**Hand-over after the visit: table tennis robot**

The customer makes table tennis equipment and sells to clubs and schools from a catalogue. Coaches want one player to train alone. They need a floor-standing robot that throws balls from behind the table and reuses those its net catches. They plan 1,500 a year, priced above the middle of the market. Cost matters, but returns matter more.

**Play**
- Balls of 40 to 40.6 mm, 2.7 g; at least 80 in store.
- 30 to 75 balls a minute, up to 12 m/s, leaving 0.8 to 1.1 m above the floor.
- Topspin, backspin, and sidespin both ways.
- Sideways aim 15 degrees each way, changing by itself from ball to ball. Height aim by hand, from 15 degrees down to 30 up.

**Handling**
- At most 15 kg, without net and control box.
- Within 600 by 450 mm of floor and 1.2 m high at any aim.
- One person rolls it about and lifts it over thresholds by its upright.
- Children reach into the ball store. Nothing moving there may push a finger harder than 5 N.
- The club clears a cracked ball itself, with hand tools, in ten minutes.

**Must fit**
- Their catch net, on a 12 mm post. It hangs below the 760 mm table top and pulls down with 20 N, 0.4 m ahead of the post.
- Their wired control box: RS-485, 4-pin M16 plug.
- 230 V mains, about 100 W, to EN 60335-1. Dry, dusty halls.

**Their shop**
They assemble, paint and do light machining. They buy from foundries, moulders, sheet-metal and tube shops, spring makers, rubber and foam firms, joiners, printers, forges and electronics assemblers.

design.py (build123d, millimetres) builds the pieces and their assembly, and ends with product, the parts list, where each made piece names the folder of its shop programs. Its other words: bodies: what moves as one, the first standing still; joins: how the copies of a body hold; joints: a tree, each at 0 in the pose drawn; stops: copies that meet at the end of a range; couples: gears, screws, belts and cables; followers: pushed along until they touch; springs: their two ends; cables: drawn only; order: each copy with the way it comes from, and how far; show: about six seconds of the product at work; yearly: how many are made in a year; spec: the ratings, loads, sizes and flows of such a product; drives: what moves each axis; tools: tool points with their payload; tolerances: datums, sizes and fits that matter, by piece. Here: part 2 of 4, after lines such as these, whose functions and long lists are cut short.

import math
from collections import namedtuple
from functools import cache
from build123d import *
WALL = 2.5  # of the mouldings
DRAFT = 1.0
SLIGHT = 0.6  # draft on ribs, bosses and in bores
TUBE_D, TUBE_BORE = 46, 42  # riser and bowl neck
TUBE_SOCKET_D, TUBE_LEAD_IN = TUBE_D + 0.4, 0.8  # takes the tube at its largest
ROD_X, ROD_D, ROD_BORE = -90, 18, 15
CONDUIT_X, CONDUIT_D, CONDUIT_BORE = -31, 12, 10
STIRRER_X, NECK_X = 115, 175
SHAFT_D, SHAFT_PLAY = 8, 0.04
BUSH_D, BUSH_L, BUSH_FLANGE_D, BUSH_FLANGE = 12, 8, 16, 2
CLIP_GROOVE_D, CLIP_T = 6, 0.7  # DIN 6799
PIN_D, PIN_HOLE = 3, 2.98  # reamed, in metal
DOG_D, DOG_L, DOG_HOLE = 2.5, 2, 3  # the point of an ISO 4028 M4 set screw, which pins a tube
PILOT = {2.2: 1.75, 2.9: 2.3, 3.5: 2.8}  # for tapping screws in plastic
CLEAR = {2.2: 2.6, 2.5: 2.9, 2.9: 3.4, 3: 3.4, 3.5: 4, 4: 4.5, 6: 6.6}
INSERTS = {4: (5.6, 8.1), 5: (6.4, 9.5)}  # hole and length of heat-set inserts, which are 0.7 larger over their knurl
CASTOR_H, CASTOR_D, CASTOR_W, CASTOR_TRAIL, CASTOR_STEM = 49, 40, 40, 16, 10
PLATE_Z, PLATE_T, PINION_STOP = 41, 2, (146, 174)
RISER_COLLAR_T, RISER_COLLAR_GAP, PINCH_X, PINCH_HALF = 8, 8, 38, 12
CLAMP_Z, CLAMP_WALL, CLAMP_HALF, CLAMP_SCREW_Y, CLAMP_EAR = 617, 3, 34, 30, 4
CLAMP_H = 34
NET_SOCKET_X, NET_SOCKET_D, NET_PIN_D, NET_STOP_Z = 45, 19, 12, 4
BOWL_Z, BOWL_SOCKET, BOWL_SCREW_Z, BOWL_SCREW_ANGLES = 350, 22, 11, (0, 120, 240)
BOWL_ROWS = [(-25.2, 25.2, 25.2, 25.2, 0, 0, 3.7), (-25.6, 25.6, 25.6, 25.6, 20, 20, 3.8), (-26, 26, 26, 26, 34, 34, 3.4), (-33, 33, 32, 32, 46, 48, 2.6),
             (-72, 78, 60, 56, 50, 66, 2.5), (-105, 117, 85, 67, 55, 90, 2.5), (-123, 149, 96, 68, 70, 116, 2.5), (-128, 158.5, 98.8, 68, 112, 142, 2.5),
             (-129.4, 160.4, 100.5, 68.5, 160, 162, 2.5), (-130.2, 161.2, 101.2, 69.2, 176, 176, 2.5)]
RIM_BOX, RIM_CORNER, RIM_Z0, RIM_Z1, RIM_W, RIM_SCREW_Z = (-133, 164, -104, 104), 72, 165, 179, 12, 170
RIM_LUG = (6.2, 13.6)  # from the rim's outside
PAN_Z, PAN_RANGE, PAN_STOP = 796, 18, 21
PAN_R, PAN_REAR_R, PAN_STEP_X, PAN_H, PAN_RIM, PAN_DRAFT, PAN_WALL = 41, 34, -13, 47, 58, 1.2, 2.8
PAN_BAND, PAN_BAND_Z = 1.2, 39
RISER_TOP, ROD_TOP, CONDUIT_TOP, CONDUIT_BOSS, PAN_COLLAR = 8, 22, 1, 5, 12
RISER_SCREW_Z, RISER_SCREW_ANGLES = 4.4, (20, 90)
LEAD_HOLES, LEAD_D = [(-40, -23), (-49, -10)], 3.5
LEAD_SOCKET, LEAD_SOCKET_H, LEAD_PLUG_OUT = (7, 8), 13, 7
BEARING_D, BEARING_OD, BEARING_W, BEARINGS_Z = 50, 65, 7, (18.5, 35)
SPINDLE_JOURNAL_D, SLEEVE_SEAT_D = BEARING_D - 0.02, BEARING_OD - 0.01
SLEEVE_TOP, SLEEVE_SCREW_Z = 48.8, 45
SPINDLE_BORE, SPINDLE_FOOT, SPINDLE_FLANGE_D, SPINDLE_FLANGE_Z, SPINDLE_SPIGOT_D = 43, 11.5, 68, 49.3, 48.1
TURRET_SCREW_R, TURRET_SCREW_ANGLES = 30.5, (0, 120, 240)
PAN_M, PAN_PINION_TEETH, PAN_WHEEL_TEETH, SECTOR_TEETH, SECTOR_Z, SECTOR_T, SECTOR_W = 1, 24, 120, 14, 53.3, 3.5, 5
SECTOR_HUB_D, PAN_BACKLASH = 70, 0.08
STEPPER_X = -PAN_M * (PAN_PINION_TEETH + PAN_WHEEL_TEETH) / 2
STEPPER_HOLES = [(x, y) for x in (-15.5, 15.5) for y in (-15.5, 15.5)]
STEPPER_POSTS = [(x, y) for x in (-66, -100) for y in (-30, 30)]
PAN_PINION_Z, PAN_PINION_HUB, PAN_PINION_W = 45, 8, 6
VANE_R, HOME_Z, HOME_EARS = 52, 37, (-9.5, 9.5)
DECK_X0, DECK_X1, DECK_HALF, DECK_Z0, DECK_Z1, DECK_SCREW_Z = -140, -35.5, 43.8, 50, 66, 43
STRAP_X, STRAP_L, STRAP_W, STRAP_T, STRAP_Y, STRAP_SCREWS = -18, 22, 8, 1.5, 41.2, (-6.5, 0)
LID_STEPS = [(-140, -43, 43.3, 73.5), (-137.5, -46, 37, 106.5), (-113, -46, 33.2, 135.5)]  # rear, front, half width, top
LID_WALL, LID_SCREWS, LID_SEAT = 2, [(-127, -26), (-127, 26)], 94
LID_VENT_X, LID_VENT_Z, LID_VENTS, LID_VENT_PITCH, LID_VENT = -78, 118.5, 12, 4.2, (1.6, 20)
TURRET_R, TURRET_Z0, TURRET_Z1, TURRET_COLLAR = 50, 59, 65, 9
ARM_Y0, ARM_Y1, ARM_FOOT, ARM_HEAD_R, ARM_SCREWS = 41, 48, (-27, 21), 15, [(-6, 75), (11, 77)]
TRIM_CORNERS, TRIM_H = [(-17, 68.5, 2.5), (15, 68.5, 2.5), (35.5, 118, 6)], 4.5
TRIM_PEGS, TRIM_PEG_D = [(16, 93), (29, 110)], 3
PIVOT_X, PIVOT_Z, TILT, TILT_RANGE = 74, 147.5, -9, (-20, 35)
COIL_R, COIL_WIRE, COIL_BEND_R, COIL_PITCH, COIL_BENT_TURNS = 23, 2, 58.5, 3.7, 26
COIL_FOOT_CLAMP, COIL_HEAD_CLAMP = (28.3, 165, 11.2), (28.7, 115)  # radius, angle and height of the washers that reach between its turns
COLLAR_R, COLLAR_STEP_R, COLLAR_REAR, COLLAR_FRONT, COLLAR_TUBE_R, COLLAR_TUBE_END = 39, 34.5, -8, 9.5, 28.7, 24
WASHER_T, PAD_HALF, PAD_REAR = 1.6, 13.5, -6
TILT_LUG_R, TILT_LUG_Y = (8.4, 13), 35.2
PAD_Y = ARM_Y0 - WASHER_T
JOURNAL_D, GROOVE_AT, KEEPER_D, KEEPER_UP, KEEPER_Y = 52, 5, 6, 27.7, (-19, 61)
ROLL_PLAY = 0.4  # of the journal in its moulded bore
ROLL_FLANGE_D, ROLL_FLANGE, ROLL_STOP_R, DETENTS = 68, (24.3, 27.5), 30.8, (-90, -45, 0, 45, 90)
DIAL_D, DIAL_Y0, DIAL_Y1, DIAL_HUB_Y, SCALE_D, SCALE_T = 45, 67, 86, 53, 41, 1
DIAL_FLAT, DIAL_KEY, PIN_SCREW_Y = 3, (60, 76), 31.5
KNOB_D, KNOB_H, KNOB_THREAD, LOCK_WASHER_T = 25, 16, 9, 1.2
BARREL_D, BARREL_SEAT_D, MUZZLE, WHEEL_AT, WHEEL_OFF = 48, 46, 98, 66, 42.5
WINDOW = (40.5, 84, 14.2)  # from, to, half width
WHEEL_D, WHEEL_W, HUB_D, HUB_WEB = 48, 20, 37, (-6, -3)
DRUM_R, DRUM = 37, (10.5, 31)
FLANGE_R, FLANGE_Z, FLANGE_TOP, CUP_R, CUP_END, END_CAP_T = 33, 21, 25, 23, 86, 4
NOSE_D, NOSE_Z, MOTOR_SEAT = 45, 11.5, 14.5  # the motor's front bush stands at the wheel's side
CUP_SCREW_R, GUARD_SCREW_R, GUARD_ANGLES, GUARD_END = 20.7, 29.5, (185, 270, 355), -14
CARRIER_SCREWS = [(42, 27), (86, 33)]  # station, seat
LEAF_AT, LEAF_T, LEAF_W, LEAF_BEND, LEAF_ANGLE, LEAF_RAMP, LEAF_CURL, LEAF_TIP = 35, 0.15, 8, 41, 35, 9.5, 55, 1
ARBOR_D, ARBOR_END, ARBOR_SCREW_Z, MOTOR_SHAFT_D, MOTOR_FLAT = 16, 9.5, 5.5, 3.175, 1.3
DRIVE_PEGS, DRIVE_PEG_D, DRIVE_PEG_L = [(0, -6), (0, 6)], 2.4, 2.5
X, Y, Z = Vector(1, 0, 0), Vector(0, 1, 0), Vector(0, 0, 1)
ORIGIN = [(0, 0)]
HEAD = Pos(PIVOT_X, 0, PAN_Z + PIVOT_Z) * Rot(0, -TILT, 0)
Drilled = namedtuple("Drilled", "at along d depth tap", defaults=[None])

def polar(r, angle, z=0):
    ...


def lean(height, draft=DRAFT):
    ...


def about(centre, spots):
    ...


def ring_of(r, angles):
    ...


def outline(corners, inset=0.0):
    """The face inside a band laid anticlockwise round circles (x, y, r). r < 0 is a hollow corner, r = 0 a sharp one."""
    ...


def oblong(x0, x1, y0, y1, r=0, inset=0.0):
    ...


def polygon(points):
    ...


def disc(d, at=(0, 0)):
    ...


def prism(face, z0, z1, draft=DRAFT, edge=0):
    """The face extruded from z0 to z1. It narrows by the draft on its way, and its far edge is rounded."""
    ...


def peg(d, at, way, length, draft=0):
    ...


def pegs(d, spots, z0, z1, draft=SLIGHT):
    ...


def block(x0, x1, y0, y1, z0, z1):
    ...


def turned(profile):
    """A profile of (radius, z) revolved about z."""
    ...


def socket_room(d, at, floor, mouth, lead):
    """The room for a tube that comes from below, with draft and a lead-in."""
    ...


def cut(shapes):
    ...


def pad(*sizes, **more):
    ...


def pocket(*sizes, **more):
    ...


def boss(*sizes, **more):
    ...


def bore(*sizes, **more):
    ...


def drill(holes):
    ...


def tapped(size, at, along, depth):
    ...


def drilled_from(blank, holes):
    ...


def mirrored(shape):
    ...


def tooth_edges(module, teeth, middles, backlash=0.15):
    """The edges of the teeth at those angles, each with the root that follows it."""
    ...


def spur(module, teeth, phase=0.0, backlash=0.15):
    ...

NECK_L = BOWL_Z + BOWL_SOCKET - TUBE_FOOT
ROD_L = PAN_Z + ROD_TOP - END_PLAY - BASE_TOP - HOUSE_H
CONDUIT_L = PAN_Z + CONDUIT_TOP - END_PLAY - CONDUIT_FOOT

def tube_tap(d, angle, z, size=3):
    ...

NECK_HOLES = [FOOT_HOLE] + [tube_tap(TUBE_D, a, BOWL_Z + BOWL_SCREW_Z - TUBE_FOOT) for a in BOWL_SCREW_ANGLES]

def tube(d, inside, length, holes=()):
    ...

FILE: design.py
PINCH_HOLES = [Drilled((PINCH_X, -PINCH_HALF, RISER_COLLAR_T / 2), (0, 1, 0), CLEAR[4], PINCH_HALF), tapped(4, (PINCH_X, PINCH_HALF, RISER_COLLAR_T / 2), -Y, PINCH_HALF)]


def riser_collar_blank():
    with BuildPart() as collar:
        with BuildSketch() as section:
            with Locations((3, 0)):
                Circle(TUBE_D / 2 + 6.6)
            Rectangle(PINCH_X + 6, 2 * PINCH_HALF, align=(Align.MIN, Align.CENTER))
            Circle(TUBE_D / 2 + 0.15, mode=Mode.SUBTRACT)
            Rectangle(2 * PINCH_X, RISER_COLLAR_GAP, align=(Align.MIN, Align.CENTER), mode=Mode.SUBTRACT)
            fillet([v for v in section.vertices() if abs(v.Y) > 1], 1.5)
        extrude(amount=RISER_COLLAR_T)
    return collar.part


def make_riser_collar():  # clamps the riser under the spine's top, and carries the machine when it is lifted by the riser
    return drilled_from(riser_collar_blank(), PINCH_HOLES)


def make_bowl_neck():
    return tube(TUBE_D, TUBE_BORE, NECK_L, NECK_HOLES)


def make_rear_rod():
    return tube(ROD_D, ROD_BORE, ROD_L)


def make_conduit():
    return tube(CONDUIT_D, CONDUIT_BORE, CONDUIT_L)


CLAMP_HOLES = {way: [Drilled((way * (1 + CLAMP_EAR), y, CLAMP_H / 2), (-way, 0, 0), CLEAR[4], CLAMP_EAR + 2) for y in (-CLAMP_SCREW_Y, CLAMP_SCREW_Y)] for way in (-1, 1)}


def clamp_section(way):
    """Half of the net clamp: the rear one reaches round the conduit, the front one carries the net's socket."""
    with BuildSketch() as section:
        Circle(TUBE_D / 2 + CLAMP_WALL)
        Rectangle(2 * (1 + CLAMP_EAR), 2 * CLAMP_HALF)
        if way < 0:
            with Locations((CONDUIT_X + 2, 0)):
                RectangleRounded(22, CONDUIT_D + 2 * CLAMP_WALL, 3)
            with Locations((CONDUIT_X + 10, 0)):
                SlotCenterToCenter(20, CONDUIT_D + 0.4, mode=Mode.SUBTRACT)
        else:
            Rectangle(NET_SOCKET_X, 5, align=(Align.MIN, Align.CENTER))
            with Locations((NET_SOCKET_X, 0)):
                Circle(NET_SOCKET_D / 2)
                Circle(NET_PIN_D / 2 + 0.15, mode=Mode.SUBTRACT)
        Circle(TUBE_D / 2, mode=Mode.SUBTRACT)
        split(bisect_by=Plane((way, 0, 0), z_dir=(way, 0, 0)))
        fillet([v for v in section.face().outer_wire().vertices() if abs(v.Y) > 1], 0.8)
    return section.sketch


def clamp_half(way):
    with BuildPart() as half:
        extrude(clamp_section(way), CLAMP_H, Z)
        drill(CLAMP_HOLES[way])
    return half.part


def make_net_clamp_rear():
    return clamp_half(-1)


NET_STOP_HOLES = [Drilled((NET_SOCKET_X, -NET_SOCKET_D / 2, NET_STOP_Z), (0, 1, 0), PIN_HOLE, NET_SOCKET_D + 1)]


def make_net_clamp_front():  # a cross pin at the socket's foot carries the net's post
    return drilled_from(clamp_half(1), NET_STOP_HOLES)


def bowl_ring(rear, front, half, r, z_rear, z_front, count=56):
    """Points round a rounded oblong that rises from its rear to its front."""
    long, points = (front - rear) / 2, []
    for k in range(count):
        u, v, _ = polar(1, 360 * k / count)
        dx, dy, cx, cy = abs(u) * long, abs(v) * half, long - r, half - r
        reach = 1 / max(abs(u), abs(v))
        if dx * reach > cx and dy * reach > cy:  # on a corner
            a, b = dx * dx + dy * dy, dx * cx + dy * cy
            reach = (b + math.sqrt(b * b - a * (cx * cx + cy * cy - r * r))) / a
        points.append(Vector(rear + long * (1 + u * reach), half * v * reach, z_rear + (z_front - z_rear) * (1 + u * reach) / 2))
    return points


@cache
def bowl_body(depth=0.0):
    """The bowl as a solid, or what lies inside that share of its wall."""
    rows = BOWL_ROWS
    for _ in range(2):  # rounds the corners between the rows
        rows = [rows[0], *(tuple(p + (q - p) * t for p, q in zip(a, b)) for a, b in zip(rows, rows[1:]) for t in (0.25, 0.75)), rows[-1]]
    rows = [rows[0], *rows[3:-3], rows[-1]]
    rings, wires = [bowl_ring(*row[:6]) for row in rows], []
    for i, ring in enumerate(rings):
        below, above, last = rings[max(i - 1, 0)], rings[min(i + 1, len(rings) - 1)], (i == len(rings) - 1) - (i == 0)
        inward = [(above[k] - below[k]).cross(ring[(k + 1) % len(ring)] - ring[k - 1]).normalized() for k in range(len(ring))]
        if last:
            inward = [Vector(n.X, n.Y, last * 0.3) for n in inward]
        points = [p + n * (depth * rows[i][6]) for p, n in zip(ring, inward)]
        wires.append(Wire([Edge.make_spline(points, periodic=True, parameters=list(range(len(points) + 1)))]))
    return Solid.make_loft(wires)


RIM_MIDDLE = (RIM_BOX[0] + RIM_BOX[1]) / 2
RIM_SCREWS = [((RIM_BOX[0], 0, RIM_SCREW_Z), X), ((RIM_BOX[1], 0, RIM_SCREW_Z), -X), ((RIM_MIDDLE, RIM_BOX[2], RIM_SCREW_Z), Y), ((RIM_MIDDLE, RIM_BOX[3], RIM_SCREW_Z), -Y)]
RIM_HOLES = [Drilled(at, tuple(way), d, depth) for at, way in RIM_SCREWS for d, depth in ((PILOT[2.2], RIM_LUG[1] + 1.5), (CLEAR[2.2], 4))]
BOWL_HOLES = ([Drilled(tuple(Vector(at) + way * 3), tuple(way), CLEAR[2.2], 5) for at, way in RIM_SCREWS]
              + [Drilled(tuple(polar(25.5, a, BOWL_SCREW_Z)), tuple(polar(-1, a)), CLEAR[3], 5) for a in BOWL_SCREW_ANGLES]
              + [Drilled((STIRRER_X - NECK_X, 0, 56), (0, 0, -1), SHAFT_D + 2, 15)])


def bowl_socket():
    return socket_room(TUBE_SOCKET_D, (0, 0), BOWL_SOCKET, -0.5, 1)


@cache
def bowl_moulding():
    with BuildPart() as bowl:
        add(bowl_body())
        cut(bowl_body(1))
        cut(bowl_socket())
    return bowl.part


def make_bowl():
    return drilled_from(bowl_moulding(), BOWL_HOLES)


def rim_face(inset=0.0):
    return oblong(*RIM_BOX, RIM_CORNER, inset)


@cache
def rim_moulding():
    roof, lip = BOWL_ROWS[-1][4], RIM_SCREW_Z + 2
    with BuildPart() as rim:
        pad(rim_face(), RIM_Z0, RIM_Z1, DRAFT, 4)
        pocket(rim_face(RIM_W), RIM_Z0, RIM_Z1, -DRAFT)
        fillet(rim.faces().sort_by(Axis.Z)[-1].inner_wires()[0].edges(), 3)
        pocket(rim_face(WALL), RIM_Z0, lip, SLIGHT)
        cut(prism(rim_face(WALL + lean(lip - RIM_Z0, SLIGHT)), lip, roof, SLIGHT) - prism(rim_face(RIM_W - WALL), lip, roof, -DRAFT))
        with Locations([Plane((*at[:2], 0), x_dir=way, z_dir=Z) for at, way in RIM_SCREWS]):  # lugs inside the bowl's wall take the screws
            pad(oblong(RIM_LUG[0], RIM_W - 1.5, -2.7, 2.7), roof, lip)
            pad(oblong(RIM_LUG[0] + 0.1, RIM_LUG[1], -2.6, 2.6), lip, RIM_Z0 + 2)
    return rim.part


def make_bowl_rim():
    return drilled_from(rim_moulding(), RIM_HOLES)


# ---------------------------------------------------------------- pan unit
def pan_rear_face(inset=0.0):
    return outline([(ROD_X, 0, PAN_REAR_R), (PAN_STEP_X - 4.5, 4.5 - PAN_R, 4.5), (PAN_STEP_X - 4.5, PAN_R - 4.5, 4.5)], inset)


def pan_body(inset=0.0):
    with BuildPart() as body:
        pad(pan_rear_face(inset), PAN_H, inset, PAN_DRAFT, 0 if inset else 2)
        pad(disc(2 * (PAN_R - inset)), PAN_H, inset, PAN_DRAFT, 0 if inset else 2)
    return body.part


def pan_side(x):
    """The point and the inward direction of the band on the housing's right wall at x."""
    slope = math.degrees(math.atan2(PAN_R - PAN_REAR_R, PAN_STEP_X - ROD_X))
    return Vector(x, -PAN_REAR_R - PAN_BAND - lean(x - ROD_X, slope) - 0.15, DECK_SCREW_Z), polar(1, 90 - slope)


DECK_SCREWS = [pan_side(-27), tuple(Vector(v.X, -v.Y, v.Z) for v in pan_side(-27)), (Vector(ROD_X - PAN_REAR_R - PAN_BAND, 0, DECK_SCREW_Z), X)]
BAND_WALL = PAN_WALL + PAN_BAND
PAN_HOUSING_HOLES = ([Drilled(tuple(at), tuple(way), CLEAR[2.2], BAND_WALL + 2) for at, way in DECK_SCREWS] + [Drilled((PAN_R, 0, SLEEVE_SCREW_Z), (-1, 0, 0), CLEAR[4], 6)]
                     + [tapped(4, polar(PAN_R - lean(PAN_H - RISER_SCREW_Z, PAN_DRAFT), a, RISER_SCREW_Z), polar(-1, a), 21) for a in RISER_SCREW_ANGLES])


def pan_sockets():
    return [socket_room(TUBE_SOCKET_D, (0, 0), RISER_TOP, -PAN_COLLAR, 0.5), socket_room(ROD_D + 0.3, (ROD_X, 0), ROD_TOP, -4, 0.8),
            peg(CONDUIT_D + 0.3, (CONDUIT_X, 0, CONDUIT_TOP), -Z, CONDUIT_TOP + PAN_COLLAR, -SLIGHT)]


@cache
def pan_housing_moulding():
    rod, seat = [(ROD_X, 0)], BEARINGS_Z[0]
    with BuildPart() as rim:
        boss(2 * PAN_R, ORIGIN, PAN_H, PAN_RIM)
        bore(2 * (PAN_R - PAN_WALL), ORIGIN, PAN_H, PAN_RIM, -SLIGHT)
        add(prism(oblong(PAN_STEP_X, 2 * PAN_R, -2 * PAN_R, 2 * PAN_R), PAN_H, PAN_RIM, 3), mode=Mode.INTERSECT)
    with BuildPart() as housing:
        add(pan_body())
        pad(pan_rear_face(-PAN_BAND), PAN_H, PAN_BAND_Z, PAN_DRAFT, 0.8)
        cut(pan_body(PAN_WALL))
        add(rim.part)
        pad(disc(53), 0, -PAN_COLLAR, SLIGHT, 1)
        boss(52.5, ORIGIN, PAN_WALL, RISER_TOP + WALL)
        boss(24, rod, 0, -4)
        boss(CONDUIT_D + 5, [(CONDUIT_X, 0)], 0, -CONDUIT_BOSS)
        boss(23.6, rod, PAN_WALL, ROD_TOP + WALL)
        with PolarLocations(0, 4, 45):  # the bearing sleeve stands on these ribs
            pad(oblong(34, PAN_R - 2.2, -1.1, 1.1), PAN_WALL, seat, SLIGHT)
        with Locations([Rot(0, 0, angle) for angle in RISER_SCREW_ANGLES]):  # ribs that take the riser's set screws
            for r in (28, 33):
                pad(oblong(r, r + 3.2, -4.5, 4.5), PAN_WALL, RISER_SCREW_Z + 4.5, SLIGHT)
        cut(pan_sockets())
        bore(SPINDLE_BORE, ORIGIN, RISER_TOP, RISER_TOP + WALL, 0)
        bore(ROD_BORE - 1, rod, ROD_TOP, ROD_TOP + WALL, 0)
        bore(CONDUIT_BORE - 0.4, [(CONDUIT_X, 0)], 0, PAN_WALL, 0)
        with Locations(LEAD_HOLES):  # for the sockets of the wheels' leads
            Box(LEAD_SOCKET[0] + 0.1, LEAD_SOCKET[1] + 0.1, 2 * PAN_WALL, mode=Mode.SUBTRACT)
    return housing.part


def make_pan_housing():
    return drilled_from(pan_housing_moulding(), PAN_HOUSING_HOLES)


def sleeve_r(z):
    return PAN_R - PAN_WALL - 0.05 - lean(PAN_H - z, PAN_DRAFT)


SLEEVE_OUTSIDE = [(sleeve_r(BEARINGS_Z[0]), BEARINGS_Z[0]), (sleeve_r(PAN_H), PAN_H), (sleeve_r(PAN_H), SLEEVE_TOP)]
SLEEVE_STEPS = (BEARINGS_Z[0] + BEARING_W, BEARINGS_Z[1], BEARINGS_Z[1] + BEARING_W)
SLEEVE_WAIST_D, SLEEVE_MOUTH_D = 61.5, 66
SLEEVE_HOLES = [tapped(4, (sleeve_r(SLEEVE_SCREW_Z), 0, SLEEVE_SCREW_Z), -X, 8)]


def make_bearing_sleeve():
    (low, high, lead), seat, foot = SLEEVE_STEPS, SLEEVE_SEAT_D / 2, BEARINGS_Z[0]
    with BuildPart() as sleeve:
        add(turned(SLEEVE_OUTSIDE + [(SLEEVE_MOUTH_D / 2, SLEEVE_TOP), (SLEEVE_MOUTH_D / 2, lead + 1), (seat, lead), (seat, high), (SLEEVE_WAIST_D / 2, high),
                                     (SLEEVE_WAIST_D / 2, low), (seat, low), (seat, foot + 0.5), (seat + 0.5, foot)]))
        drill(SLEEVE_HOLES)
    return sleeve.part


CIRCLIP_D, CIRCLIP_T, CIRCLIP_GROOVE = 47, 2, 2.15  # DIN 471, 50 x 2
SPINDLE_SHOULDER_D = 53.5
SPINDLE_HOLES = [tapped(3, polar(TURRET_SCREW_R, a, SECTOR_Z), -Z, 7) for a in TURRET_SCREW_ANGLES]


def make_pan_spindle():
    journal, shoulder, groove = SPINDLE_JOURNAL_D / 2, SLEEVE_STEPS[2], BEARINGS_Z[0] - CIRCLIP_GROOVE
    with BuildPart() as spindle:
        add(turned([(0, SPINDLE_FOOT), (journal - 0.5, SPINDLE_FOOT), (journal, SPINDLE_FOOT + 0.5), (journal, shoulder), (SPINDLE_SHOULDER_D / 2, shoulder),
                    (SPINDLE_SHOULDER_D / 2, SPINDLE_FLANGE_Z), (SPINDLE_FLANGE_D / 2, SPINDLE_FLANGE_Z), (SPINDLE_FLANGE_D / 2, SECTOR_Z), (SPINDLE_SPIGOT_D / 2, SECTOR_Z),
                    (SPINDLE_SPIGOT_D / 2, TURRET_Z1 - 0.5), (SPINDLE_SPIGOT_D / 2 - 0.5, TURRET_Z1), (0, TURRET_Z1)]))
        cut(turned([(CIRCLIP_D / 2, groove), (journal + 1, groove), (journal + 1, BEARINGS_Z[0]), (CIRCLIP_D / 2, BEARINGS_Z[0])]))
        bore(SPINDLE_BORE, ORIGIN, SPINDLE_FOOT, TURRET_Z1, 0)
        drill(SPINDLE_HOLES)
    return spindle.part


SPACER_BORE, SPACER_L = BEARING_D + 0.2, SLEEVE_STEPS[1] - SLEEVE_STEPS[0]


def make_bearing_spacer():  # between the inner rings, as long as the sleeve's waist
    return tube(SPINDLE_SHOULDER_D, SPACER_BORE, SPACER_L)


SECTOR_HALF = 180 * SECTOR_TEETH / PAN_WHEEL_TEETH


def make_pan_sector():
    teeth = tooth_edges(PAN_M, PAN_WHEEL_TEETH, [180 - SECTOR_HALF + 360 * (k + 0.5) / PAN_WHEEL_TEETH for k in range(SECTOR_TEETH)], 0.12)[:-1]
    top, root = SECTOR_Z + SECTOR_T, PAN_M * (PAN_WHEEL_TEETH / 2 - 1.25)
    with BuildPart() as sector:
        pad(Face(Wire([*teeth, Edge.make_line(teeth[-1] @ 1, (0, 0)), Edge.make_line((0, 0), teeth[0] @ 0)])), SECTOR_Z, SECTOR_Z + SECTOR_W, 0)
        bore(2 * (root - 2), ORIGIN, SECTOR_Z + SECTOR_W, top, 0)
        boss(SECTOR_HUB_D, ORIGIN, SECTOR_Z, top)
        pad(oblong(-VANE_R - 0.9, -VANE_R + 0.9, -3, 3), SECTOR_Z, HOME_Z + 3, SLIGHT)  # vane for the home switch
        bore(SPINDLE_SPIGOT_D + 0.3, ORIGIN, SECTOR_Z, top, 0)
        bore(CLEAR[3], ring_of(TURRET_SCREW_R, TURRET_SCREW_ANGLES), SECTOR_Z, top, 0)
    return sector.part


PAN_PINION_HUB_D, STEPPER_SHAFT_D = 13, 5
PAN_PINION_HOLES = [tapped(3, (-PAN_PINION_HUB_D / 2, 0, PAN_PINION_HUB / 2), X, 6.5)]


def make_pan_pinion():
    with BuildPart() as pinion:
        boss(PAN_PINION_HUB_D, ORIGIN, 0, PAN_PINION_HUB, 0)
        pad(spur(PAN_M, PAN_PINION_TEETH, 0, PAN_BACKLASH), PAN_PINION_HUB, PAN_PINION_HUB + PAN_PINION_W, 0)
        bore(STEPPER_SHAFT_D + 0.02, ORIGIN, 0, PAN_PINION_HUB + PAN_PINION_W, 0)
        drill(PAN_PINION_HOLES)
    return pinion.part


STRAP_Z = DECK_Z0 + STRAP_W / 2
HOME_SCREWS = [(-VANE_R + x, 0) for x in HOME_EARS]
DECK_HOLES = ([Drilled(tuple(at + way * (BAND_WALL + 0.2)), tuple(way), PILOT[2.2], 8) for at, way in DECK_SCREWS]
              + [Drilled((STRAP_X + x, way * STRAP_Y, STRAP_Z), (0, -way, 0), PILOT[2.2], 8) for x in STRAP_SCREWS for way in (-1, 1)])


def lid_wells():
    return pegs(7, LID_SCREWS, DECK_Z0, LID_SEAT - WALL)


@cache
def deck_moulding():
    floor, nose = DECK_Z0 + WALL, PAN_STEP_X - 1
    with BuildPart() as skirt:  # stands on the housing's rim
        pad(pan_rear_face(0.4), DECK_Z0, PAN_H, 0)
        pocket(pan_rear_face(PAN_WALL + 1), DECK_Z0, PAN_H, 0)
        cut(block(PAN_STEP_X - 7, PAN_R, -PAN_R, PAN_R, PAN_H, DECK_Z0))
        for at, way in DECK_SCREWS:  # lugs inside the housing
            with Locations(Pos(at.X, at.Y) * Rot(0, 0, math.degrees(math.atan2(way.Y, way.X)))):
                pad(oblong(BAND_WALL + 0.15, BAND_WALL + 6.8, -3, 3), DECK_Z0, DECK_SCREW_Z - 4, PAN_DRAFT)
    with BuildPart() as deck:
        pad(oblong(DECK_X0, DECK_X1, -DECK_HALF, DECK_HALF, (2, 0, 0, 2)), DECK_Z0, DECK_Z1, SLIGHT)
        pocket(oblong(DECK_X0 + 2.2, 0, 2.2 - DECK_HALF, DECK_HALF - 2.2), DECK_Z1, floor, SLIGHT)
        pad(oblong(DECK_X1 - 2, nose, -STRAP_Y, STRAP_Y), DECK_Z0, floor, 0)
        for way in (-1, 1):
            pad(oblong(DECK_X1 + 5, nose, *sorted((way * STRAP_Y, way * (STRAP_Y - 5.5)))), floor, DECK_Z0 + STRAP_W, SLIGHT)
        add(skirt.part)
        bore(73, ORIGIN, DECK_Z0, floor, 0)
        boss(6.6, STEPPER_POSTS, floor, DECK_Z1)
        bore(PILOT[2.9], STEPPER_POSTS, DECK_Z1, floor)
        for way in (-1, 1):  # hard stops for the sector
            with Locations(Rot(0, 0, way * (180 - SECTOR_HALF - PAN_STOP))):
                pad(oblong(42, 47, *sorted((0, -way * 9))), floor, SECTOR_Z + SECTOR_T, SLIGHT)
        boss(5.8, HOME_SCREWS, DECK_Z0, HOME_Z)
        bore(PILOT[2.9], HOME_SCREWS, HOME_Z, DECK_Z0)
        add(pegs(11, LID_SCREWS, floor, LID_SEAT))
        cut(lid_wells())
        bore(CLEAR[2.9], LID_SCREWS, LID_SEAT - WALL, LID_SEAT, 0)
        bore(PAN_PINION_HUB_D + 1.5, [(STEPPER_X, 0)], DECK_Z0, floor, 0)
        bore(14, [(-106, 0)], DECK_Z0, floor, 0)  # cable way
        with BuildSketch(Plane.XY.offset(DECK_Z0)):
            SlotArc(Edge.make_circle(VANE_R, start_angle=155, end_angle=205), 4)  # the vane swings in this slot
        extrude(amount=WALL, mode=Mode.SUBTRACT)
    return deck.part


def make_deck():
    return drilled_from(deck_moulding(), DECK_HOLES)


def make_deck_strap():
    with BuildPart() as strap:
        pad(oblong(-STRAP_L / 2, STRAP_L / 2, -STRAP_W / 2, STRAP_W / 2, 1), 0, STRAP_T, 0)
        bore(CLEAR[2.2], [(x, 0) for x in STRAP_SCREWS], 0, STRAP_T, 0)
    return strap.part


def make_stepper_plate():
    (front, half), rear = STEPPER_POSTS[1], STEPPER_POSTS[2][0]
    corners = [(rear, -half, 4), (front, -half, 4), (STEPPER_X + 15.5, -15.5, 5), (STEPPER_X + 15.5, 15.5, 5), (front, half, 4), (rear, half, 4)]
    with BuildPart() as plate:
        pad(outline(corners), 0, PLATE_T, 0)
        bore(CLEAR[3], STEPPER_POSTS + about((STEPPER_X, 0), STEPPER_HOLES), 0, PLATE_T, 0)
        bore(22.2, [(STEPPER_X, 0)], 0, PLATE_T, 0)
    return plate.part


def lid_body(inset=0.0):
    with BuildPart() as body:
        for rear, front, half, top in LID_STEPS:
            pad(oblong(rear, front, -half, half, 3, inset), DECK_Z1, top - inset, SLIGHT, 0 if inset else 1.8)
    return body.part


def lid_vents(way):
    (wide, high), half = LID_VENT, LID_STEPS[2][2]
    return [block(x - wide / 2, x + wide / 2, way * (half - LID_WALL - 1.2), way * half, LID_VENT_Z - high / 2, LID_VENT_Z + high / 2)
            for x in (LID_VENT_X + LID_VENT_PITCH * (k - (LID_VENTS - 1) / 2) for k in range(LID_VENTS))]


def make_stepped_cover():
    (_, _, half, flange), (_, _, _, step), (_, _, _, top) = LID_STEPS
    with BuildPart() as lid:
        add(lid_body())
        cut(lid_body(LID_WALL))
        boss(6, LID_SCREWS, step - LID_WALL, LID_SEAT)
        bore(PILOT[2.9], LID_SCREWS, LID_SEAT, step - LID_WALL)
        for x in (-115, -52):  # lugs that stand inside the deck
            for way in (-1, 1):
                pad(oblong(x - 0.9, x + 0.9, *sorted((way * (half - 1.9), way * (half - 5.5)))), flange - LID_WALL, DECK_Z1 - 2.5, SLIGHT)
        bore(8, [(LID_VENT_X, 0)], top, top - 0.6, 20)
        cut(lid_vents(1) + lid_vents(-1))
    return lid.part


LUG_T, COIL_CLAMP_Z = 4, TURRET_Z1 + COIL_FOOT_CLAMP[2]
TURRET_HOLES = [Drilled((x, way * ARM_Y0, z), (0, -way, 0), CLEAR[3], LUG_T + 2) for x, z in ARM_SCREWS for way in (-1, 1)]


@cache
def turret_moulding():
    screws, clamp, skin = ring_of(TURRET_SCREW_R, TURRET_SCREW_ANGLES), ring_of(COIL_FOOT_CLAMP[0], COIL_FOOT_CLAMP[1:2]), TURRET_Z1 - 3
    with BuildPart() as turret:
        for inset, top, feature in ((0, TURRET_Z1, pad), (WALL, skin, pocket)):
            feature(disc(2 * (TURRET_R - inset)), TURRET_Z0, top)
            feature(oblong(ARM_FOOT[0], ARM_FOOT[1] + 2, -ARM_Y1 - 0.5, ARM_Y1 + 0.5, 5, inset), TURRET_Z0, top)
        boss(53.6, ORIGIN, skin, SECTOR_Z + SECTOR_T)
        boss(8.4, screws, skin, SECTOR_Z + SECTOR_T)
        boss(53.6, ORIGIN, TURRET_Z1, TURRET_Z1 + TURRET_COLLAR)
        boss(8, clamp, TURRET_Z1, COIL_CLAMP_Z)
        bore(PILOT[3.5], clamp, COIL_CLAMP_Z, COIL_CLAMP_Z - 9.2)
        for way in (-1, 1):  # lugs for the arms
            pad(oblong(-12, 17, *sorted((way * ARM_Y0, way * (ARM_Y0 - LUG_T)))), TURRET_Z1, TURRET_Z1 + 17, SLIGHT)
        for end in (SECTOR_Z, TURRET_Z1 + TURRET_COLLAR):
            bore(SPINDLE_SPIGOT_D + 0.1, ORIGIN, TURRET_Z1, end, -SLIGHT)
        bore(CLEAR[3], screws, SECTOR_Z, TURRET_Z1, 0)
    return turret.part


def make_turret():
    return drilled_from(turret_moulding(), TURRET_HOLES)


PIVOT = [(PIVOT_X, PIVOT_Z)]
ARM_CORNERS = [(ARM_FOOT[0], TURRET_Z1, 0), (ARM_FOOT[1], TURRET_Z1, 0), (70, 100, -30), (PIVOT_X, PIVOT_Z, ARM_HEAD_R), (57, 149, 12)]
ARM_FLOOR = ARM_Y0 + 3.5

def tilt_lug():
    """The collar's pad meets one end of this lug at each end of the tilt."""
    inner, outer = TILT_LUG_R
    low, high = TILT_RANGE
    (a, b), (d, c) = ([polar(r, end + way * math.degrees(math.acos(PAD_REAR / r))) for r in TILT_LUG_R] for end, way in ((high, 1), (low, -1)))
    middle = 180 + (low + high) / 2
    return Pos(PIVOT[0]) * Face(Wire([Edge.make_line(a, b), Edge.make_three_point_arc(b, polar(outer, middle), c), Edge.make_line(c, d), Edge.make_three_point_arc(d, polar(inner, middle), a)]))


def yoke_arm(boss_end, hub_end):
    with BuildPart() as arm:
        pad(outline(ARM_CORNERS), ARM_Y0, ARM_Y1)
        cut(prism(outline(ARM_CORNERS, WALL), ARM_Y0, ARM_Y1 - 3) - peg(2 * ARM_HEAD_R, (*PIVOT[0], ARM_Y0), Z, ARM_Y1 - ARM_Y0, -DRAFT))
        boss(11.5, ARM_SCREWS, ARM_Y1 - 3, ARM_Y0)
        boss(2 * ARM_HEAD_R - 0.6, PIVOT, ARM_Y1, boss_end)
        bore(2 * ARM_HEAD_R - 5.6, PIVOT, boss_end, ARM_FLOOR)
        boss(14.4, PIVOT, ARM_FLOOR, hub_end)
        bore(SHAFT_D + 0.1, PIVOT, ARM_Y0, hub_end, 0)
        bore(6.6, ARM_SCREWS, ARM_Y1, ARM_FLOOR)  # the trim hides these screws
        bore(CLEAR[3], ARM_SCREWS, ARM_Y0, ARM_FLOOR, 0)
        bore(TRIM_PEG_D + 0.4, TRIM_PEGS, ARM_Y0, ARM_Y1, 0)
        pad(tilt_lug(), ARM_Y0, TILT_LUG_Y, SLIGHT)
    return arm.part


def make_right_arm():
    return yoke_arm(DIAL_Y0 - 0.5, DIAL_HUB_Y - 0.4)


LOCK_SEAT = ARM_Y1 + 1


def make_left_arm():
    return mirrored(yoke_arm(ARM_Y1 + 0.5, LOCK_SEAT))


@cache
def make_right_trim():
    with BuildPart() as trim:
        pad(outline(TRIM_CORNERS), ARM_Y1, ARM_Y1 + 1.5, 3)
        add(Solid.make_loft([Pos(0, 0, ARM_Y1 + z) * outline(TRIM_CORNERS, inset).outer_wire() for z, inset in ((1.5, 0.8), (TRIM_H, 2.2))], ruled=True))
        pocket(outline(TRIM_CORNERS, 3), ARM_Y1, ARM_Y1 + TRIM_H - 2, 3)
        boss(TRIM_PEG_D + 0.12, TRIM_PEGS, ARM_Y1 + TRIM_H - 2, ARM_Y0 + 1)
        chamfer(trim.edges().group_by(Axis.Z)[0], 0.5)
    return trim.part


def make_left_trim():
    return mirrored(make_right_trim())


# ---------------------------------------------------------------- head
COIL_TURN = (90 - TILT) / COIL_BENT_TURNS
COIL_SEAT, COIL_PRELOAD = -2, 0.2  # the station on which the spring neck bears


def coil_pitches():
    """The pitch of each turn at the inside of the bend: straight turns up from the turret, the bend, and a turn into the collar."""
    end = (HEAD * Pos(COIL_SEAT + COIL_PRELOAD - COIL_WIRE / 2)).position - Vector(0, 0, PAN_Z + TURRET_Z1 + COIL_WIRE / 2)
    bent = math.radians(COIL_TURN) * (COIL_BEND_R - COIL_R)
    tips = [polar(1, 90 - COIL_TURN * k) for k in range(1, COIL_BENT_TURNS + 1)]
    last = tips[-1]
    run = Vector(end.X, end.Z) + Vector(last.Y, -last.X) * COIL_R - X * COIL_R - sum(tips[:-1], Vector()) * bent
    into = run.X / last.X
    rise = run.Y - last.Y * into
    straight = round(rise / COIL_PITCH)
    return [rise / straight] * straight, [bent] * (COIL_BENT_TURNS - 1) + [into / 2] * 2


def make_spring_neck():
    (rising, bent), place, turns = coil_pitches(), Pos(COIL_R, 0, COIL_WIRE / 2), []
    for k, pitch in enumerate(rising + bent):
        if len(rising) <= k < len(rising) + COIL_BENT_TURNS:
            place *= Rot(0, COIL_TURN, 0)
        turns += [(place * Pos(polar(COIL_R, a, pitch * a / 360) - X * COIL_R)).position for a in range(0, 360, 20)]
        place *= Pos(0, 0, pitch)
    path = Edge.make_spline(turns + [place.position])
    with BuildPart() as spring:
        add(Solid.sweep(Face(Wire.make_circle(COIL_WIRE / 2, Plane(path @ 0, z_dir=path % 0))), Wire([path.trim(k / 17, (k + 1) / 17) for k in range(17)]), is_frenet=True))
    return spring.part


PLUNGER_L, PLUNGER_BALL, GROOVE_R = 12, 3, KEEPER_UP - KEEPER_D / 2 - 0.3
COLLAR_HOLES = [tapped(5, (COLLAR_R, 0, GROOVE_AT), -X, 16), tapped(3, (0, -PIN_SCREW_Y, COLLAR_REAR), Z, 7)]
ROLL_RIB_W = 2.4


def journal_r(z):
    return JOURNAL_D / 2 + lean(z, SLIGHT)


def plunger_hole():
    return peg(4, (COLLAR_R + 1, 0, GROOVE_AT), -X, COLLAR_R + 2 - JOURNAL_D / 2)


def collar_side_holes(way):
    """Along the tilt axis: the right pin, or the lock stud's insert and the keeper pin."""
    if way < 0:
        return [peg(SHAFT_D + 0.08, -Y * PAD_Y, Y, 10.5)]
    return [peg(INSERTS[5][0], Y * PAD_Y, -Y, INSERTS[5][1] + 1), peg(KEEPER_D, (-KEEPER_UP, KEEPER_Y[0], GROOVE_AT), Y, COLLAR_R - KEEPER_Y[0])]


@cache
def collar_moulding():
    back, step, inside, clamp = COLLAR_REAR + WALL, COLLAR_REAR + 5, COLLAR_R - WALL, ring_of(COIL_HEAD_CLAMP[0], COIL_HEAD_CLAMP[1:])
    stop = math.degrees(math.asin((PIN_D + ROLL_RIB_W) / 2 / ROLL_STOP_R))
    room = peg(2 * inside, Z * COLLAR_FRONT, -Z, COLLAR_FRONT - step - WALL, DRAFT) + peg(2 * (COLLAR_STEP_R - WALL), Z * (step + WALL), -Z, step + WALL - back, DRAFT)
    with BuildPart() as collar:
        pad(disc(2 * COLLAR_R), COLLAR_FRONT, step, DRAFT, 1.5)
        pad(disc(2 * COLLAR_STEP_R), step, COLLAR_REAR, DRAFT, 1.5)
        pad(oblong(-PAD_HALF, PAD_HALF, -PAD_Y, PAD_Y), COLLAR_FRONT, PAD_REAR, 0)
        cut(room)
        boss(2 * COLLAR_TUBE_R + 0.8, ORIGIN, back, COLLAR_TUBE_END)
        for way in (-1, 1):  # bosses of the pivots, and the ribs that end the roll
            pad(oblong(-6, 6, *sorted((way * 27, way * (inside + 1)))), back, 6, SLIGHT)
            with Locations(Rot(0, 0, way * (90 - stop))):
                pad(oblong(27, 32.5, -ROLL_RIB_W / 2 - 0.2, ROLL_RIB_W / 2 + 0.2), 5, COLLAR_TUBE_END - 0.5, SLIGHT)
        pad(oblong(27, inside + 1, -4.5, 4.5), back, COLLAR_FRONT, SLIGHT)  # for the ball plunger
        pocket(oblong(COLLAR_TUBE_R, inside, -2.2, 2.2), COLLAR_REAR, 0.4, 2)
        for y in (KEEPER_Y[0], -KEEPER_Y[0]):  # ribs that hold the keeper pin
            add(prism(oblong(-COLLAR_R, -KEEPER_UP + 7, y - 1.7, y + 1.7), back, COLLAR_FRONT, SLIGHT) & room)
        boss(8, clamp, back, 2.5)
        bore(PILOT[3.5], clamp, COLLAR_REAR, 1.2)
        bore(2 * journal_r(0) + ROLL_PLAY, ORIGIN, 0, COLLAR_TUBE_END, -SLIGHT)
        bore(2 * COIL_R + COIL_WIRE + 0.5, ORIGIN, COIL_SEAT, COLLAR_REAR, -6)
        bore(SPINDLE_BORE, ORIGIN, COIL_SEAT, 0, 0)
        with PolarLocations(0, 7, 112.5, 157.5):  # the spin scale
            pocket(oblong(COLLAR_R - 0.5, COLLAR_R + 1, -0.5, 0.5), COLLAR_FRONT, step, -DRAFT)
        cut(collar_side_holes(-1) + collar_side_holes(1) + [plunger_hole()])
    return collar.part


def make_tilt_collar():
    return drilled_from(collar_moulding(), COLLAR_HOLES)


DIAL_FACE = DIAL_Y1 - SCALE_T - 0.3
DIAL_PIN = (PAD_Y - 10, DIAL_FACE - WALL)
DIAL_PIN_FLATS = [(DIAL_PIN[0], PAD_Y - 3), DIAL_KEY]


def make_dial_pin():  # slips through the arm into the collar, where a set screw holds one flat; the dial is moulded over the other
    (z0, z1), r = DIAL_PIN, SHAFT_D / 2
    with BuildPart() as pin:
        add(turned([(0, z0), (r - 0.5, z0), (r, z0 + 0.5), (r, z1 - 0.5), (r - 0.5, z1), (0, z1)]))
        cut([block(-DIAL_FLAT, -r, -r, r, *flat) for flat in DIAL_PIN_FLATS])
    return pin.part


STUD = (PAD_Y - 8, PAD_Y, LOCK_SEAT - 1, LOCK_SEAT + LOCK_WASHER_T + KNOB_THREAD - 1.5)
STUD_M, STUD_CORE_R, STUD_RELIEF = 5, 1.9, 1.5


def make_lock_stud():
    (z0, z1, z2, z3), r, crest, core = STUD, SHAFT_D / 2, STUD_M / 2, STUD_CORE_R
    with BuildPart() as stud:
        add(turned([(0, z0), (core, z0), (crest, z0 + crest - core), (crest, z1 - STUD_RELIEF), (core, z1 - STUD_RELIEF), (core, z1), (r, z1),
                    (r, z2), (core, z2), (core, z2 + STUD_RELIEF), (crest, z2 + STUD_RELIEF), (crest, z3 - crest + core), (core, z3), (0, z3)]))
    return stud.part


def make_dial():
    floor, pin = DIAL_PIN[1], make_dial_pin()
    with BuildPart() as dial:
        pad(disc(DIAL_D), DIAL_Y0, DIAL_Y1, DRAFT, 1)
        bore(SCALE_D + 0.3, ORIGIN, DIAL_Y1, DIAL_FACE, 0)
        bore(DIAL_D - 2 * WALL, ORIGIN, DIAL_Y0, floor, DRAFT)
        boss(13.4, ORIGIN, floor, DIAL_HUB_Y)
        with PolarLocations(0, 4):
            pad(oblong(6, DIAL_D / 2 - 2, -0.8, 0.8), floor, DIAL_Y0 + 5, SLIGHT)
        cut(pin)
    return dial.part


SCALE_R, SCALE_MARKS = 16.5, [(118, 2), (92, 4), (66, 2), (44, 2), (22, 2), (-4, 4), (-32, 2)]  # angle, diameter


def make_dial_scale():
    with BuildPart() as plate:
        pad(disc(SCALE_D), 0, SCALE_T, 0)
        for angle, d in SCALE_MARKS:
            bore(d, ring_of(SCALE_R, [angle]), 0, SCALE_T, 0)
        with BuildSketch():
            SlotArc(Edge.make_circle(SCALE_R + 1, start_angle=138, end_angle=262), 2)
        extrude(amount=SCALE_T, mode=Mode.SUBTRACT)
    return plate.part


ROLL_SLEEVE_FOOT, ROLL_SLEEVE_BORE, DETENT_D = 0.2, BARREL_SEAT_D + 0.06, 2.5
ROLL_SLEEVE_HOLES = ([Drilled(tuple(polar(GROOVE_R, a, GROOVE_AT)), tuple(polar(-1, a)), DETENT_D, 4) for a in DETENTS]
                     + [Drilled((-ROLL_STOP_R, 0, ROLL_FLANGE[1]), (0, 0, -1), PIN_HOLE, 6)])
GROOVE = (GROOVE_AT - KEEPER_D / 2 - 0.15, GROOVE_AT + KEEPER_D / 2 + 0.15)


def make_roll_sleeve():
    foot, (z0, z1) = ROLL_SLEEVE_FOOT, ROLL_FLANGE
    with BuildPart() as sleeve:
        add(turned([(0, foot), (journal_r(foot) - 0.5, foot), (journal_r(foot + 0.5), foot + 0.5), (journal_r(z0), z0), (ROLL_FLANGE_D / 2, z0), (ROLL_FLANGE_D / 2, z1), (0, z1)]))
        cut(turned([(GROOVE_R, GROOVE[0]), (JOURNAL_D, GROOVE[0]), (JOURNAL_D, GROOVE[1]), (GROOVE_R, GROOVE[1])]))
        bore(ROLL_SLEEVE_BORE, ORIGIN, foot, z1, 0)
        drill(ROLL_SLEEVE_HOLES)
    return sleeve.part


WINDOW_CORNER = 5
BARREL_HOLES = [tube_tap(BARREL_D, a, z) for z, _ in CARRIER_SCREWS for a in (90, 270)] + [tube_tap(BARREL_D, 180, LEAF_AT, 2.5)]
BARREL_REAR = [(BARREL_SEAT_D / 2 - 0.5, ROLL_SLEEVE_FOOT), (BARREL_SEAT_D / 2, ROLL_SLEEVE_FOOT + 0.5), (BARREL_SEAT_D / 2, ROLL_FLANGE[1]), (BARREL_D / 2, ROLL_FLANGE[1])]


def make_barrel():
    (z0, z1, half), r, inside, foot = WINDOW, BARREL_D / 2, TUBE_BORE / 2, ROLL_SLEEVE_FOOT
    with BuildPart() as barrel:
        add(turned(BARREL_REAR + [(r, MUZZLE - 0.5), (r - 0.5, MUZZLE), (inside + 0.5, MUZZLE), (inside, MUZZLE - 0.5), (inside, foot + 0.5), (inside + 0.5, foot)]))
        with BuildSketch(Plane.YZ), Locations((0, (z0 + z1) / 2)):  # the wheels reach in through these windows
            RectangleRounded(2 * half, z1 - z0, WINDOW_CORNER)
        extrude(amount=BARREL_D, both=True, mode=Mode.SUBTRACT)
        drill(BARREL_HOLES)
    return barrel.part


LEAF_R, LEAF_TAIL = 2, 3.5


def make_retaining_spring():  # stands 1.2 into the way of the next ball, and holds it back from the wheels with 0.4 N
    with BuildPart() as leaf:
        with BuildSketch(Plane.XZ):
            with BuildLine():
                flat = Line((LEAF_AT - LEAF_TAIL, 0), (LEAF_BEND, 0))
                bend = JernArc(flat @ 1, flat % 1, LEAF_R, -LEAF_ANGLE)
                ramp = PolarLine(bend @ 1, LEAF_RAMP, -LEAF_ANGLE)
                curl = JernArc(ramp @ 1, ramp % 1, LEAF_R + LEAF_T, LEAF_CURL)
                PolarLine(curl @ 1, LEAF_TIP, LEAF_CURL - LEAF_ANGLE)
                offset(amount=LEAF_T, side=Side.LEFT)
            make_face()
        extrude(amount=LEAF_W / 2, both=True)
        bore(CLEAR[2.5], [(LEAF_AT, 0)], -1, 1, 0)
    return leaf.part


WHEEL = (WHEEL_AT, -WHEEL_OFF)
CUP_ANGLES, LEAD_ANGLE, LEAD_Z = (0, 90, 180, 270), 150, CUP_END - 4


def half_round(r, x0, x1, y0=-DRUM_R - 1, y1=DRUM_R + 1):
    """Half a cylinder along x above z = 0, with draft on its ends."""
    return (peg(2 * r, (x0, 0, 0), X, x1 - x0) & prism(oblong(x0, x1, y0, y1), 0, r + 1)).solid()


def carrier_flange():
    return outline([(*WHEEL, FLANGE_R), (WHEEL_AT + 22, -6, 4), (WHEEL_AT - 24, -6, 4)])


def make_wheel_carrier():
    """One of two like halves: a saddle on the barrel, half of the spin drum, and the cup of one motor."""
    (rear, rear_seat), (front, front_seat), plate = *CARRIER_SCREWS, FLANGE_TOP
    with BuildPart() as carrier:
        add(half_round(DRUM_R, *DRUM))
        add(half_round(BARREL_D / 2 + WALL, DRUM[1] - 2, MUZZLE - 3, -9.5, 17))
        pad(carrier_flange(), FLANGE_Z, plate)
        pad(oblong(front - 6, MUZZLE - 2, -9.4, 11.5, 1.5), 18, front_seat, 2, 0.8)
        boss(7, [(rear, 0)], FLANGE_Z, rear_seat)
        boss(NOSE_D, [WHEEL], FLANGE_Z, NOSE_Z, DRAFT)
        boss(2 * CUP_R + 1.4, [WHEEL], plate, CUP_END)
        boss(2 * CUP_R + 4.6, [WHEEL], plate, plate + 1.8, 42)
        cut(half_round(DRUM_R - WALL, 0, DRUM[1] - WALL))
        cut(peg(BARREL_D + 0.04, (0, 0, 0), X, MUZZLE))
        cut(prism(oblong(front - 3.6, MUZZLE - 4.6, -7.2, 9), 16, front_seat - 2.2, 2) - prism(oblong(front - 7, front + 3.2, -3.2, 3.2), 16, front_seat, -2))  # cores the lug
        ribs = pegs(4, about(WHEEL, ring_of(CUP_SCREW_R, CUP_ANGLES)), CUP_END, MOTOR_SEAT, -0.5)
        cut(peg(2 * CUP_R - 4.2, (*WHEEL, CUP_END), -Z, CUP_END - MOTOR_SEAT, SLIGHT) - ribs)
        bore(PILOT[2.2], about(WHEEL, ring_of(CUP_SCREW_R, CUP_ANGLES)), CUP_END, CUP_END - 10)
        with Locations(Pos(WHEEL) * Rot(0, 0, LEAD_ANGLE)):  # the lead's notch
            pocket(oblong(CUP_R - 4, CUP_R + 2, -LEAD_D / 2 - 0.3, LEAD_D / 2 + 0.3), CUP_END, LEAD_Z - LEAD_D / 2 - 0.3, 2)
        bore(13.1, [WHEEL], NOSE_Z, MOTOR_SEAT, 0)  # a 540 motor's boss and screws
        bore(CLEAR[3], about(WHEEL, ring_of(12.5, (0, 180))), NOSE_Z, MOTOR_SEAT, 0)
        bore(CLEAR[2.2], about(WHEEL, ring_of(GUARD_SCREW_R, GUARD_ANGLES)), FLANGE_Z, plate, 0)
        bore(CLEAR[3], [(rear, 0), (front, 0)], 16, front_seat, 0)
    return carrier.part


CAP_SCREW_SEAT = CUP_END + 2


def make_motor_cap():
    top, screws = CUP_END + END_CAP_T, ring_of(CUP_SCREW_R, CUP_ANGLES)
    with BuildPart() as cap:
        pad(disc(2 * CUP_R), CUP_END, top, 2)
        bore(34, ORIGIN, CUP_END, CUP_END + 1.5, 2)
        bore(27, ORIGIN, top, top - 0.4, 20)
        bore(3.4, ring_of(8.8, CUP_ANGLES), CUP_END, top, 0)  # vents
        bore(CLEAR[2.2], screws, CUP_END, top, 0)
        with PolarLocations(0, len(CUP_ANGLES)):
            pocket(outline([(CUP_SCREW_R, 0, 2.3), (CUP_R + 2, 0, 2.3)]), top, CAP_SCREW_SEAT, 0)
    return cap.part


def guard_room():
    return peg(2 * FLANGE_R - 4, Z * FLANGE_Z, -Z, FLANGE_Z - GUARD_END - 2, SLIGHT)


def guard_half():
    return prism(oblong(-WHEEL_D, WHEEL_D, -WHEEL_D, 2.5), FLANGE_Z, GUARD_END, 3)


def make_wheel_guard():
    screws, top, inside = ring_of(GUARD_SCREW_R, GUARD_ANGLES), FLANGE_Z, GUARD_END + 2
    with BuildPart() as guard:
        pad(disc(2 * FLANGE_R), top, GUARD_END, SLIGHT, 1)
        cut(guard_room())
        add(guard_half(), mode=Mode.INTERSECT)
        with Locations([Rot(0, 0, angle) for angle in GUARD_ANGLES]):
            pad(oblong(GUARD_SCREW_R - 2.7, FLANGE_R - 1.3, -2.7, 2.7, (2.6, 0, 0, 2.6)), inside, top, SLIGHT)
        bore(19, ORIGIN, GUARD_END, inside, 0)
        bore(PILOT[2.2], screws, top, top - 10)
        bore(2.9, screws, GUARD_END, top - 10, 0.5)
    return guard.part


def make_wheel_hub():
    (z0, z1), half = HUB_WEB, WHEEL_W / 2
    with BuildPart() as hub:
        boss(HUB_D, ORIGIN, -half, half)
        bore(HUB_D - 5, ORIGIN, -half, z0, 20)
        bore(HUB_D - 5, ORIGIN, half, z1, 2)
        bore(SHAFT_D + 0.05, ORIGIN, z0, z1, 0)
        boss(DRIVE_PEG_D, DRIVE_PEGS, z1, z1 + DRIVE_PEG_L, 3)
    return hub.part


def make_wheel_tread():
    """Microcellular polyurethane of about 1 MPa: a ball presses each tread in by 1.5, with 13 N."""
    half = WHEEL_W / 2
    with BuildPart() as tread:
        Cylinder(WHEEL_D / 2, WHEEL_W)
        fillet(tread.edges().filter_by(GeomType.CIRCLE), 1.5)
        bore(HUB_D + 0.05, ORIGIN, -half, half)
    return tread.part


ARBOR_NOSE, ARBOR_BORE, ARBOR_THREAD = HUB_WEB[0] + 0.2, MOTOR_SHAFT_D + 0.015, 6
ARBOR_HOLES = [tapped(3, (-ARBOR_D / 2, 0, ARBOR_SCREW_Z), X, 8.6)] + [Drilled((x, y, HUB_WEB[1]), (0, 0, 1), DRIVE_PEG_D + 0.3, ARBOR_END - HUB_WEB[1] + 2) for x, y in DRIVE_PEGS]


def make_wheel_arbor():
    with BuildPart() as arbor:
        add(turned([(0, ARBOR_NOSE), (SHAFT_D / 2 - 0.3, ARBOR_NOSE), (SHAFT_D / 2, ARBOR_NOSE + 0.3), (SHAFT_D / 2, HUB_WEB[1]), (ARBOR_D / 2, HUB_WEB[1]), (ARBOR_D / 2, ARBOR_END), (0, ARBOR_END)]))
        bore(ARBOR_BORE, ORIGIN, ARBOR_END, ARBOR_NOSE, 0)
        bore(4, ORIGIN, ARBOR_NOSE, ARBOR_NOSE + ARBOR_THREAD, 0)  # M4
        drill(ARBOR_HOLES)
    return arbor.part


# ---------------------------------------------------------------- bought parts
PAN_HEADS = {2.2: (4.2, 1.8), 2.5: (5, 2.1), 2.9: (5.5, 2.4), 3: (5.6, 2.4), 3.5: (6.6, 2.9), 4: (8, 3.1)}
NUTS = {3: (5.5, 2.4), 4: (7, 3.2), 6: (10, 5.2)}
TIE_W = 2.5


def hexagon(across):
    return polygon(ring_of(across / math.sqrt(3), range(0, 360, 60)))


@cache
def pan_screw(d, length):
    """ISO 7045, or a tapping screw if d is one of their sizes."""
    (head, high), (tip, point) = PAN_HEADS[d], (0.1 * d, 0.8 * d) if d in PILOT else (0.38 * d, 0.12 * d)
    with BuildPart() as screw:
        add(turned([(0, -length), (tip, -length), (d / 2, point - length), (d / 2, 0), (head / 2, 0), (head / 2, 0.45 * high), (0.3 * head, high), (0, high)]))
        cut([block(-a * head, a * head, -b * head, b * head, 0.45 * high, high) for a, b in ((0.26, 0.06), (0.06, 0.26))])
    return screw.part


@cache
def cap_screw(d, length):
    head = 1.5 * d + 1
    with BuildPart() as screw:
        add(turned([(0, -length), (0.4 * d, -length), (d / 2, 0.1 * d - length), (d / 2, 0), (head / 2, 0), (head / 2, d), (0, d)]))
        pocket(hexagon(d - 1), d, 0.45 * d, 0)
    return screw.part


def set_screw(d, length):
    with BuildPart() as screw:
        add(turned([(0, -length), (0.38 * d, -length), (d / 2, 0.12 * d - length), (d / 2, 0), (0, 0)]))
        pocket(hexagon(d / 2), 0, -d / 2, 0)
    return screw.part


@cache
def dog_screw(length):
    """ISO 4028 M4; the point's shoulder is z = 0."""
    with BuildPart() as screw:
        add(turned([(0, -DOG_L), (DOG_D / 2, -DOG_L), (DOG_D / 2, 0), (1.6, 0), (2, 0.4), (2, length - DOG_L), (0, length - DOG_L)]))
        pocket(hexagon(2), length - DOG_L, length - DOG_L - 2.5, 0)
    return screw.part


@cache
def nut(d):
    with BuildPart() as piece:
        pad(hexagon(NUTS[d][0]), 0, NUTS[d][1], 0)
        bore(d, ORIGIN, 0, NUTS[d][1], 0)
    return piece.part


@cache
def lock_nut(d, high):
    across, metal = NUTS[d]
    with BuildPart() as piece:
        add(nut(d))
        add(turned([(d / 2, metal), (0.47 * across, metal), (0.47 * across, high - 0.4), (0.4 * across, high), (d / 2, high)]))
    return piece.part


def make_dome_nut():
    """DIN 1587 M4."""
    with BuildPart() as piece:
        pad(hexagon(NUTS[4][0]), 0, NUTS[4][1], 0)
        pad(disc(6.6), NUTS[4][1], 8, 0, 3.2)
        bore(4, ORIGIN, 0, 4.8, 0)
    return piece.part


@cache
def washer(inside, d, thick):
    return tube(d, inside, thick)


@cache
def dowel(d, length):
    with BuildPart() as pin:
        boss(d, ORIGIN, 0, length, 0)
        chamfer(pin.edges().filter_by(GeomType.CIRCLE), d / 10)
    return pin.part


def make_keeper_pin():
    length = KEEPER_Y[1] - KEEPER_Y[0]
    with BuildPart() as pin:
        add(dowel(KEEPER_D, length))
        boss(KEEPER_D + 0.06, ORIGIN, length / 3, 2 * length / 3, 0)
    return pin.part


def make_lead_tie():
    with BuildPart() as tie:
        boss(LEAD_D + 2.2, ORIGIN, 0, TIE_W, 0)
        add(block(LEAD_D / 2, LEAD_D / 2 + 3.5, -2, 2, 0, TIE_W))
        bore(LEAD_D, ORIGIN, 0, TIE_W, 0)
    return tie.part


@cache
def insert(d):
    hole, length = INSERTS[d]
    with BuildPart() as piece:
        boss(hole + 0.06, ORIGIN, 0, -length, 0)
        bore(d, ORIGIN, 0, -length, 0)
    return piece.part


KNOB_BUSH_D = 7


def make_lock_knob():
    """Star knob DIN 6336; its hub seats on z = 0."""
    with BuildPart() as knob:
        with BuildSketch(Plane.XY.offset(KNOB_H / 2)) as star:
            Circle(KNOB_D / 2)
            with PolarLocations(14, 7):
                Circle(3.75, mode=Mode.SUBTRACT)
            fillet(star.vertices(), 1.5)
        extrude(amount=KNOB_H / 2)
        fillet(knob.faces().sort_by(Axis.Z)[-1].edges(), 1.2)
        boss(12, ORIGIN, 0, KNOB_H / 2, 0)
        bore(KNOB_BUSH_D, ORIGIN, 0, KNOB_THREAD + 1, 0)
    return knob.part


def make_knob_insert():
    with BuildPart() as bush:
        boss(KNOB_BUSH_D, ORIGIN, 0, KNOB_THREAD + 1, 0)
        bore(STUD_M, ORIGIN, 0, KNOB_THREAD, 0)
    return bush.part


def make_e_clip():
    with BuildPart() as clip:
        add(washer(CLIP_GROOVE_D, 12, CLIP_T))
        pocket(polygon([(1.4, -2.6), (7, -4), (7, 4), (1.4, 2.6)]), 0, CLIP_T, 0)
    return clip.part


def make_circlip():
    with BuildPart() as clip:
        boss(54.4, [(-1.4, 0)], 0, CIRCLIP_T, 0)
        boss(7, ring_of(26.6, (-9, 9)), 0, CIRCLIP_T, 0)
        bore(CIRCLIP_D, ORIGIN, 0, CIRCLIP_T, 0)
        bore(2.5, ring_of(26.8, (-9, 9)), 0, CIRCLIP_T, 0)
        cut(block(0, 35, -1.5, 1.5, 0, CIRCLIP_T))
    return clip.part


def make_bush():
    """The flange stands on z = 0."""
    with BuildPart() as bush:
        boss(BUSH_FLANGE_D, ORIGIN, 0, BUSH_FLANGE, 0)
        boss(BUSH_D, ORIGIN, 0, BUSH_FLANGE - BUSH_L, 0)
        bore(SHAFT_D + 0.02, ORIGIN, -BUSH_L, BUSH_FLANGE, 0)
    return bush.part


def make_bearing_outer_ring():
    with BuildPart() as ring:
        add(turned([(29.9, 0), (BEARING_OD / 2, 0), (BEARING_OD / 2, BEARING_W), (29.9, BEARING_W), (29.9, 6), (27.65, 6), (27.65, 1), (29.9, 1)]))
    return ring.part


def make_bearing_inner_ring():
    return tube(55.2, BEARING_D, BEARING_W)


CASTOR_AXLE = Vector(CASTOR_TRAIL, 0, CASTOR_D / 2 - CASTOR_H)


def make_castor_stem():
    with BuildPart() as stem:
        add(turned([(0, -21), (3.5, -21), (3.5, 0), (4, 0), (4, CASTOR_STEM - 1), (3, CASTOR_STEM), (0, CASTOR_STEM)]))
        pad(hexagon(13), 0, -3, 0)
    return stem.part


def make_castor_hood():
    half = CASTOR_W / 2 - 0.5
    with BuildPart() as hood:
        add(peg(CASTOR_D + 6, CASTOR_AXLE - Y * half, Y, 2 * half))
        with Locations(Pos(CASTOR_AXLE) * Rot(0, -8, 0)):
            cut(block(-CASTOR_D, CASTOR_D, -CASTOR_W, CASTOR_W, -6, -CASTOR_D))
        boss(17, ORIGIN, -3.2, -26, 0)
        add(peg(26, CASTOR_AXLE - Y * 7, Y, 14))
        cut([peg(CASTOR_D + 2, CASTOR_AXLE + Y * (7 * way), Y * way, half) for way in (-1, 1)])
        cut(peg(6.15, CASTOR_AXLE - Y * half, Y, 2 * half))
        bore(7.15, ORIGIN, 0, -21.05, 0)
    return hood.part
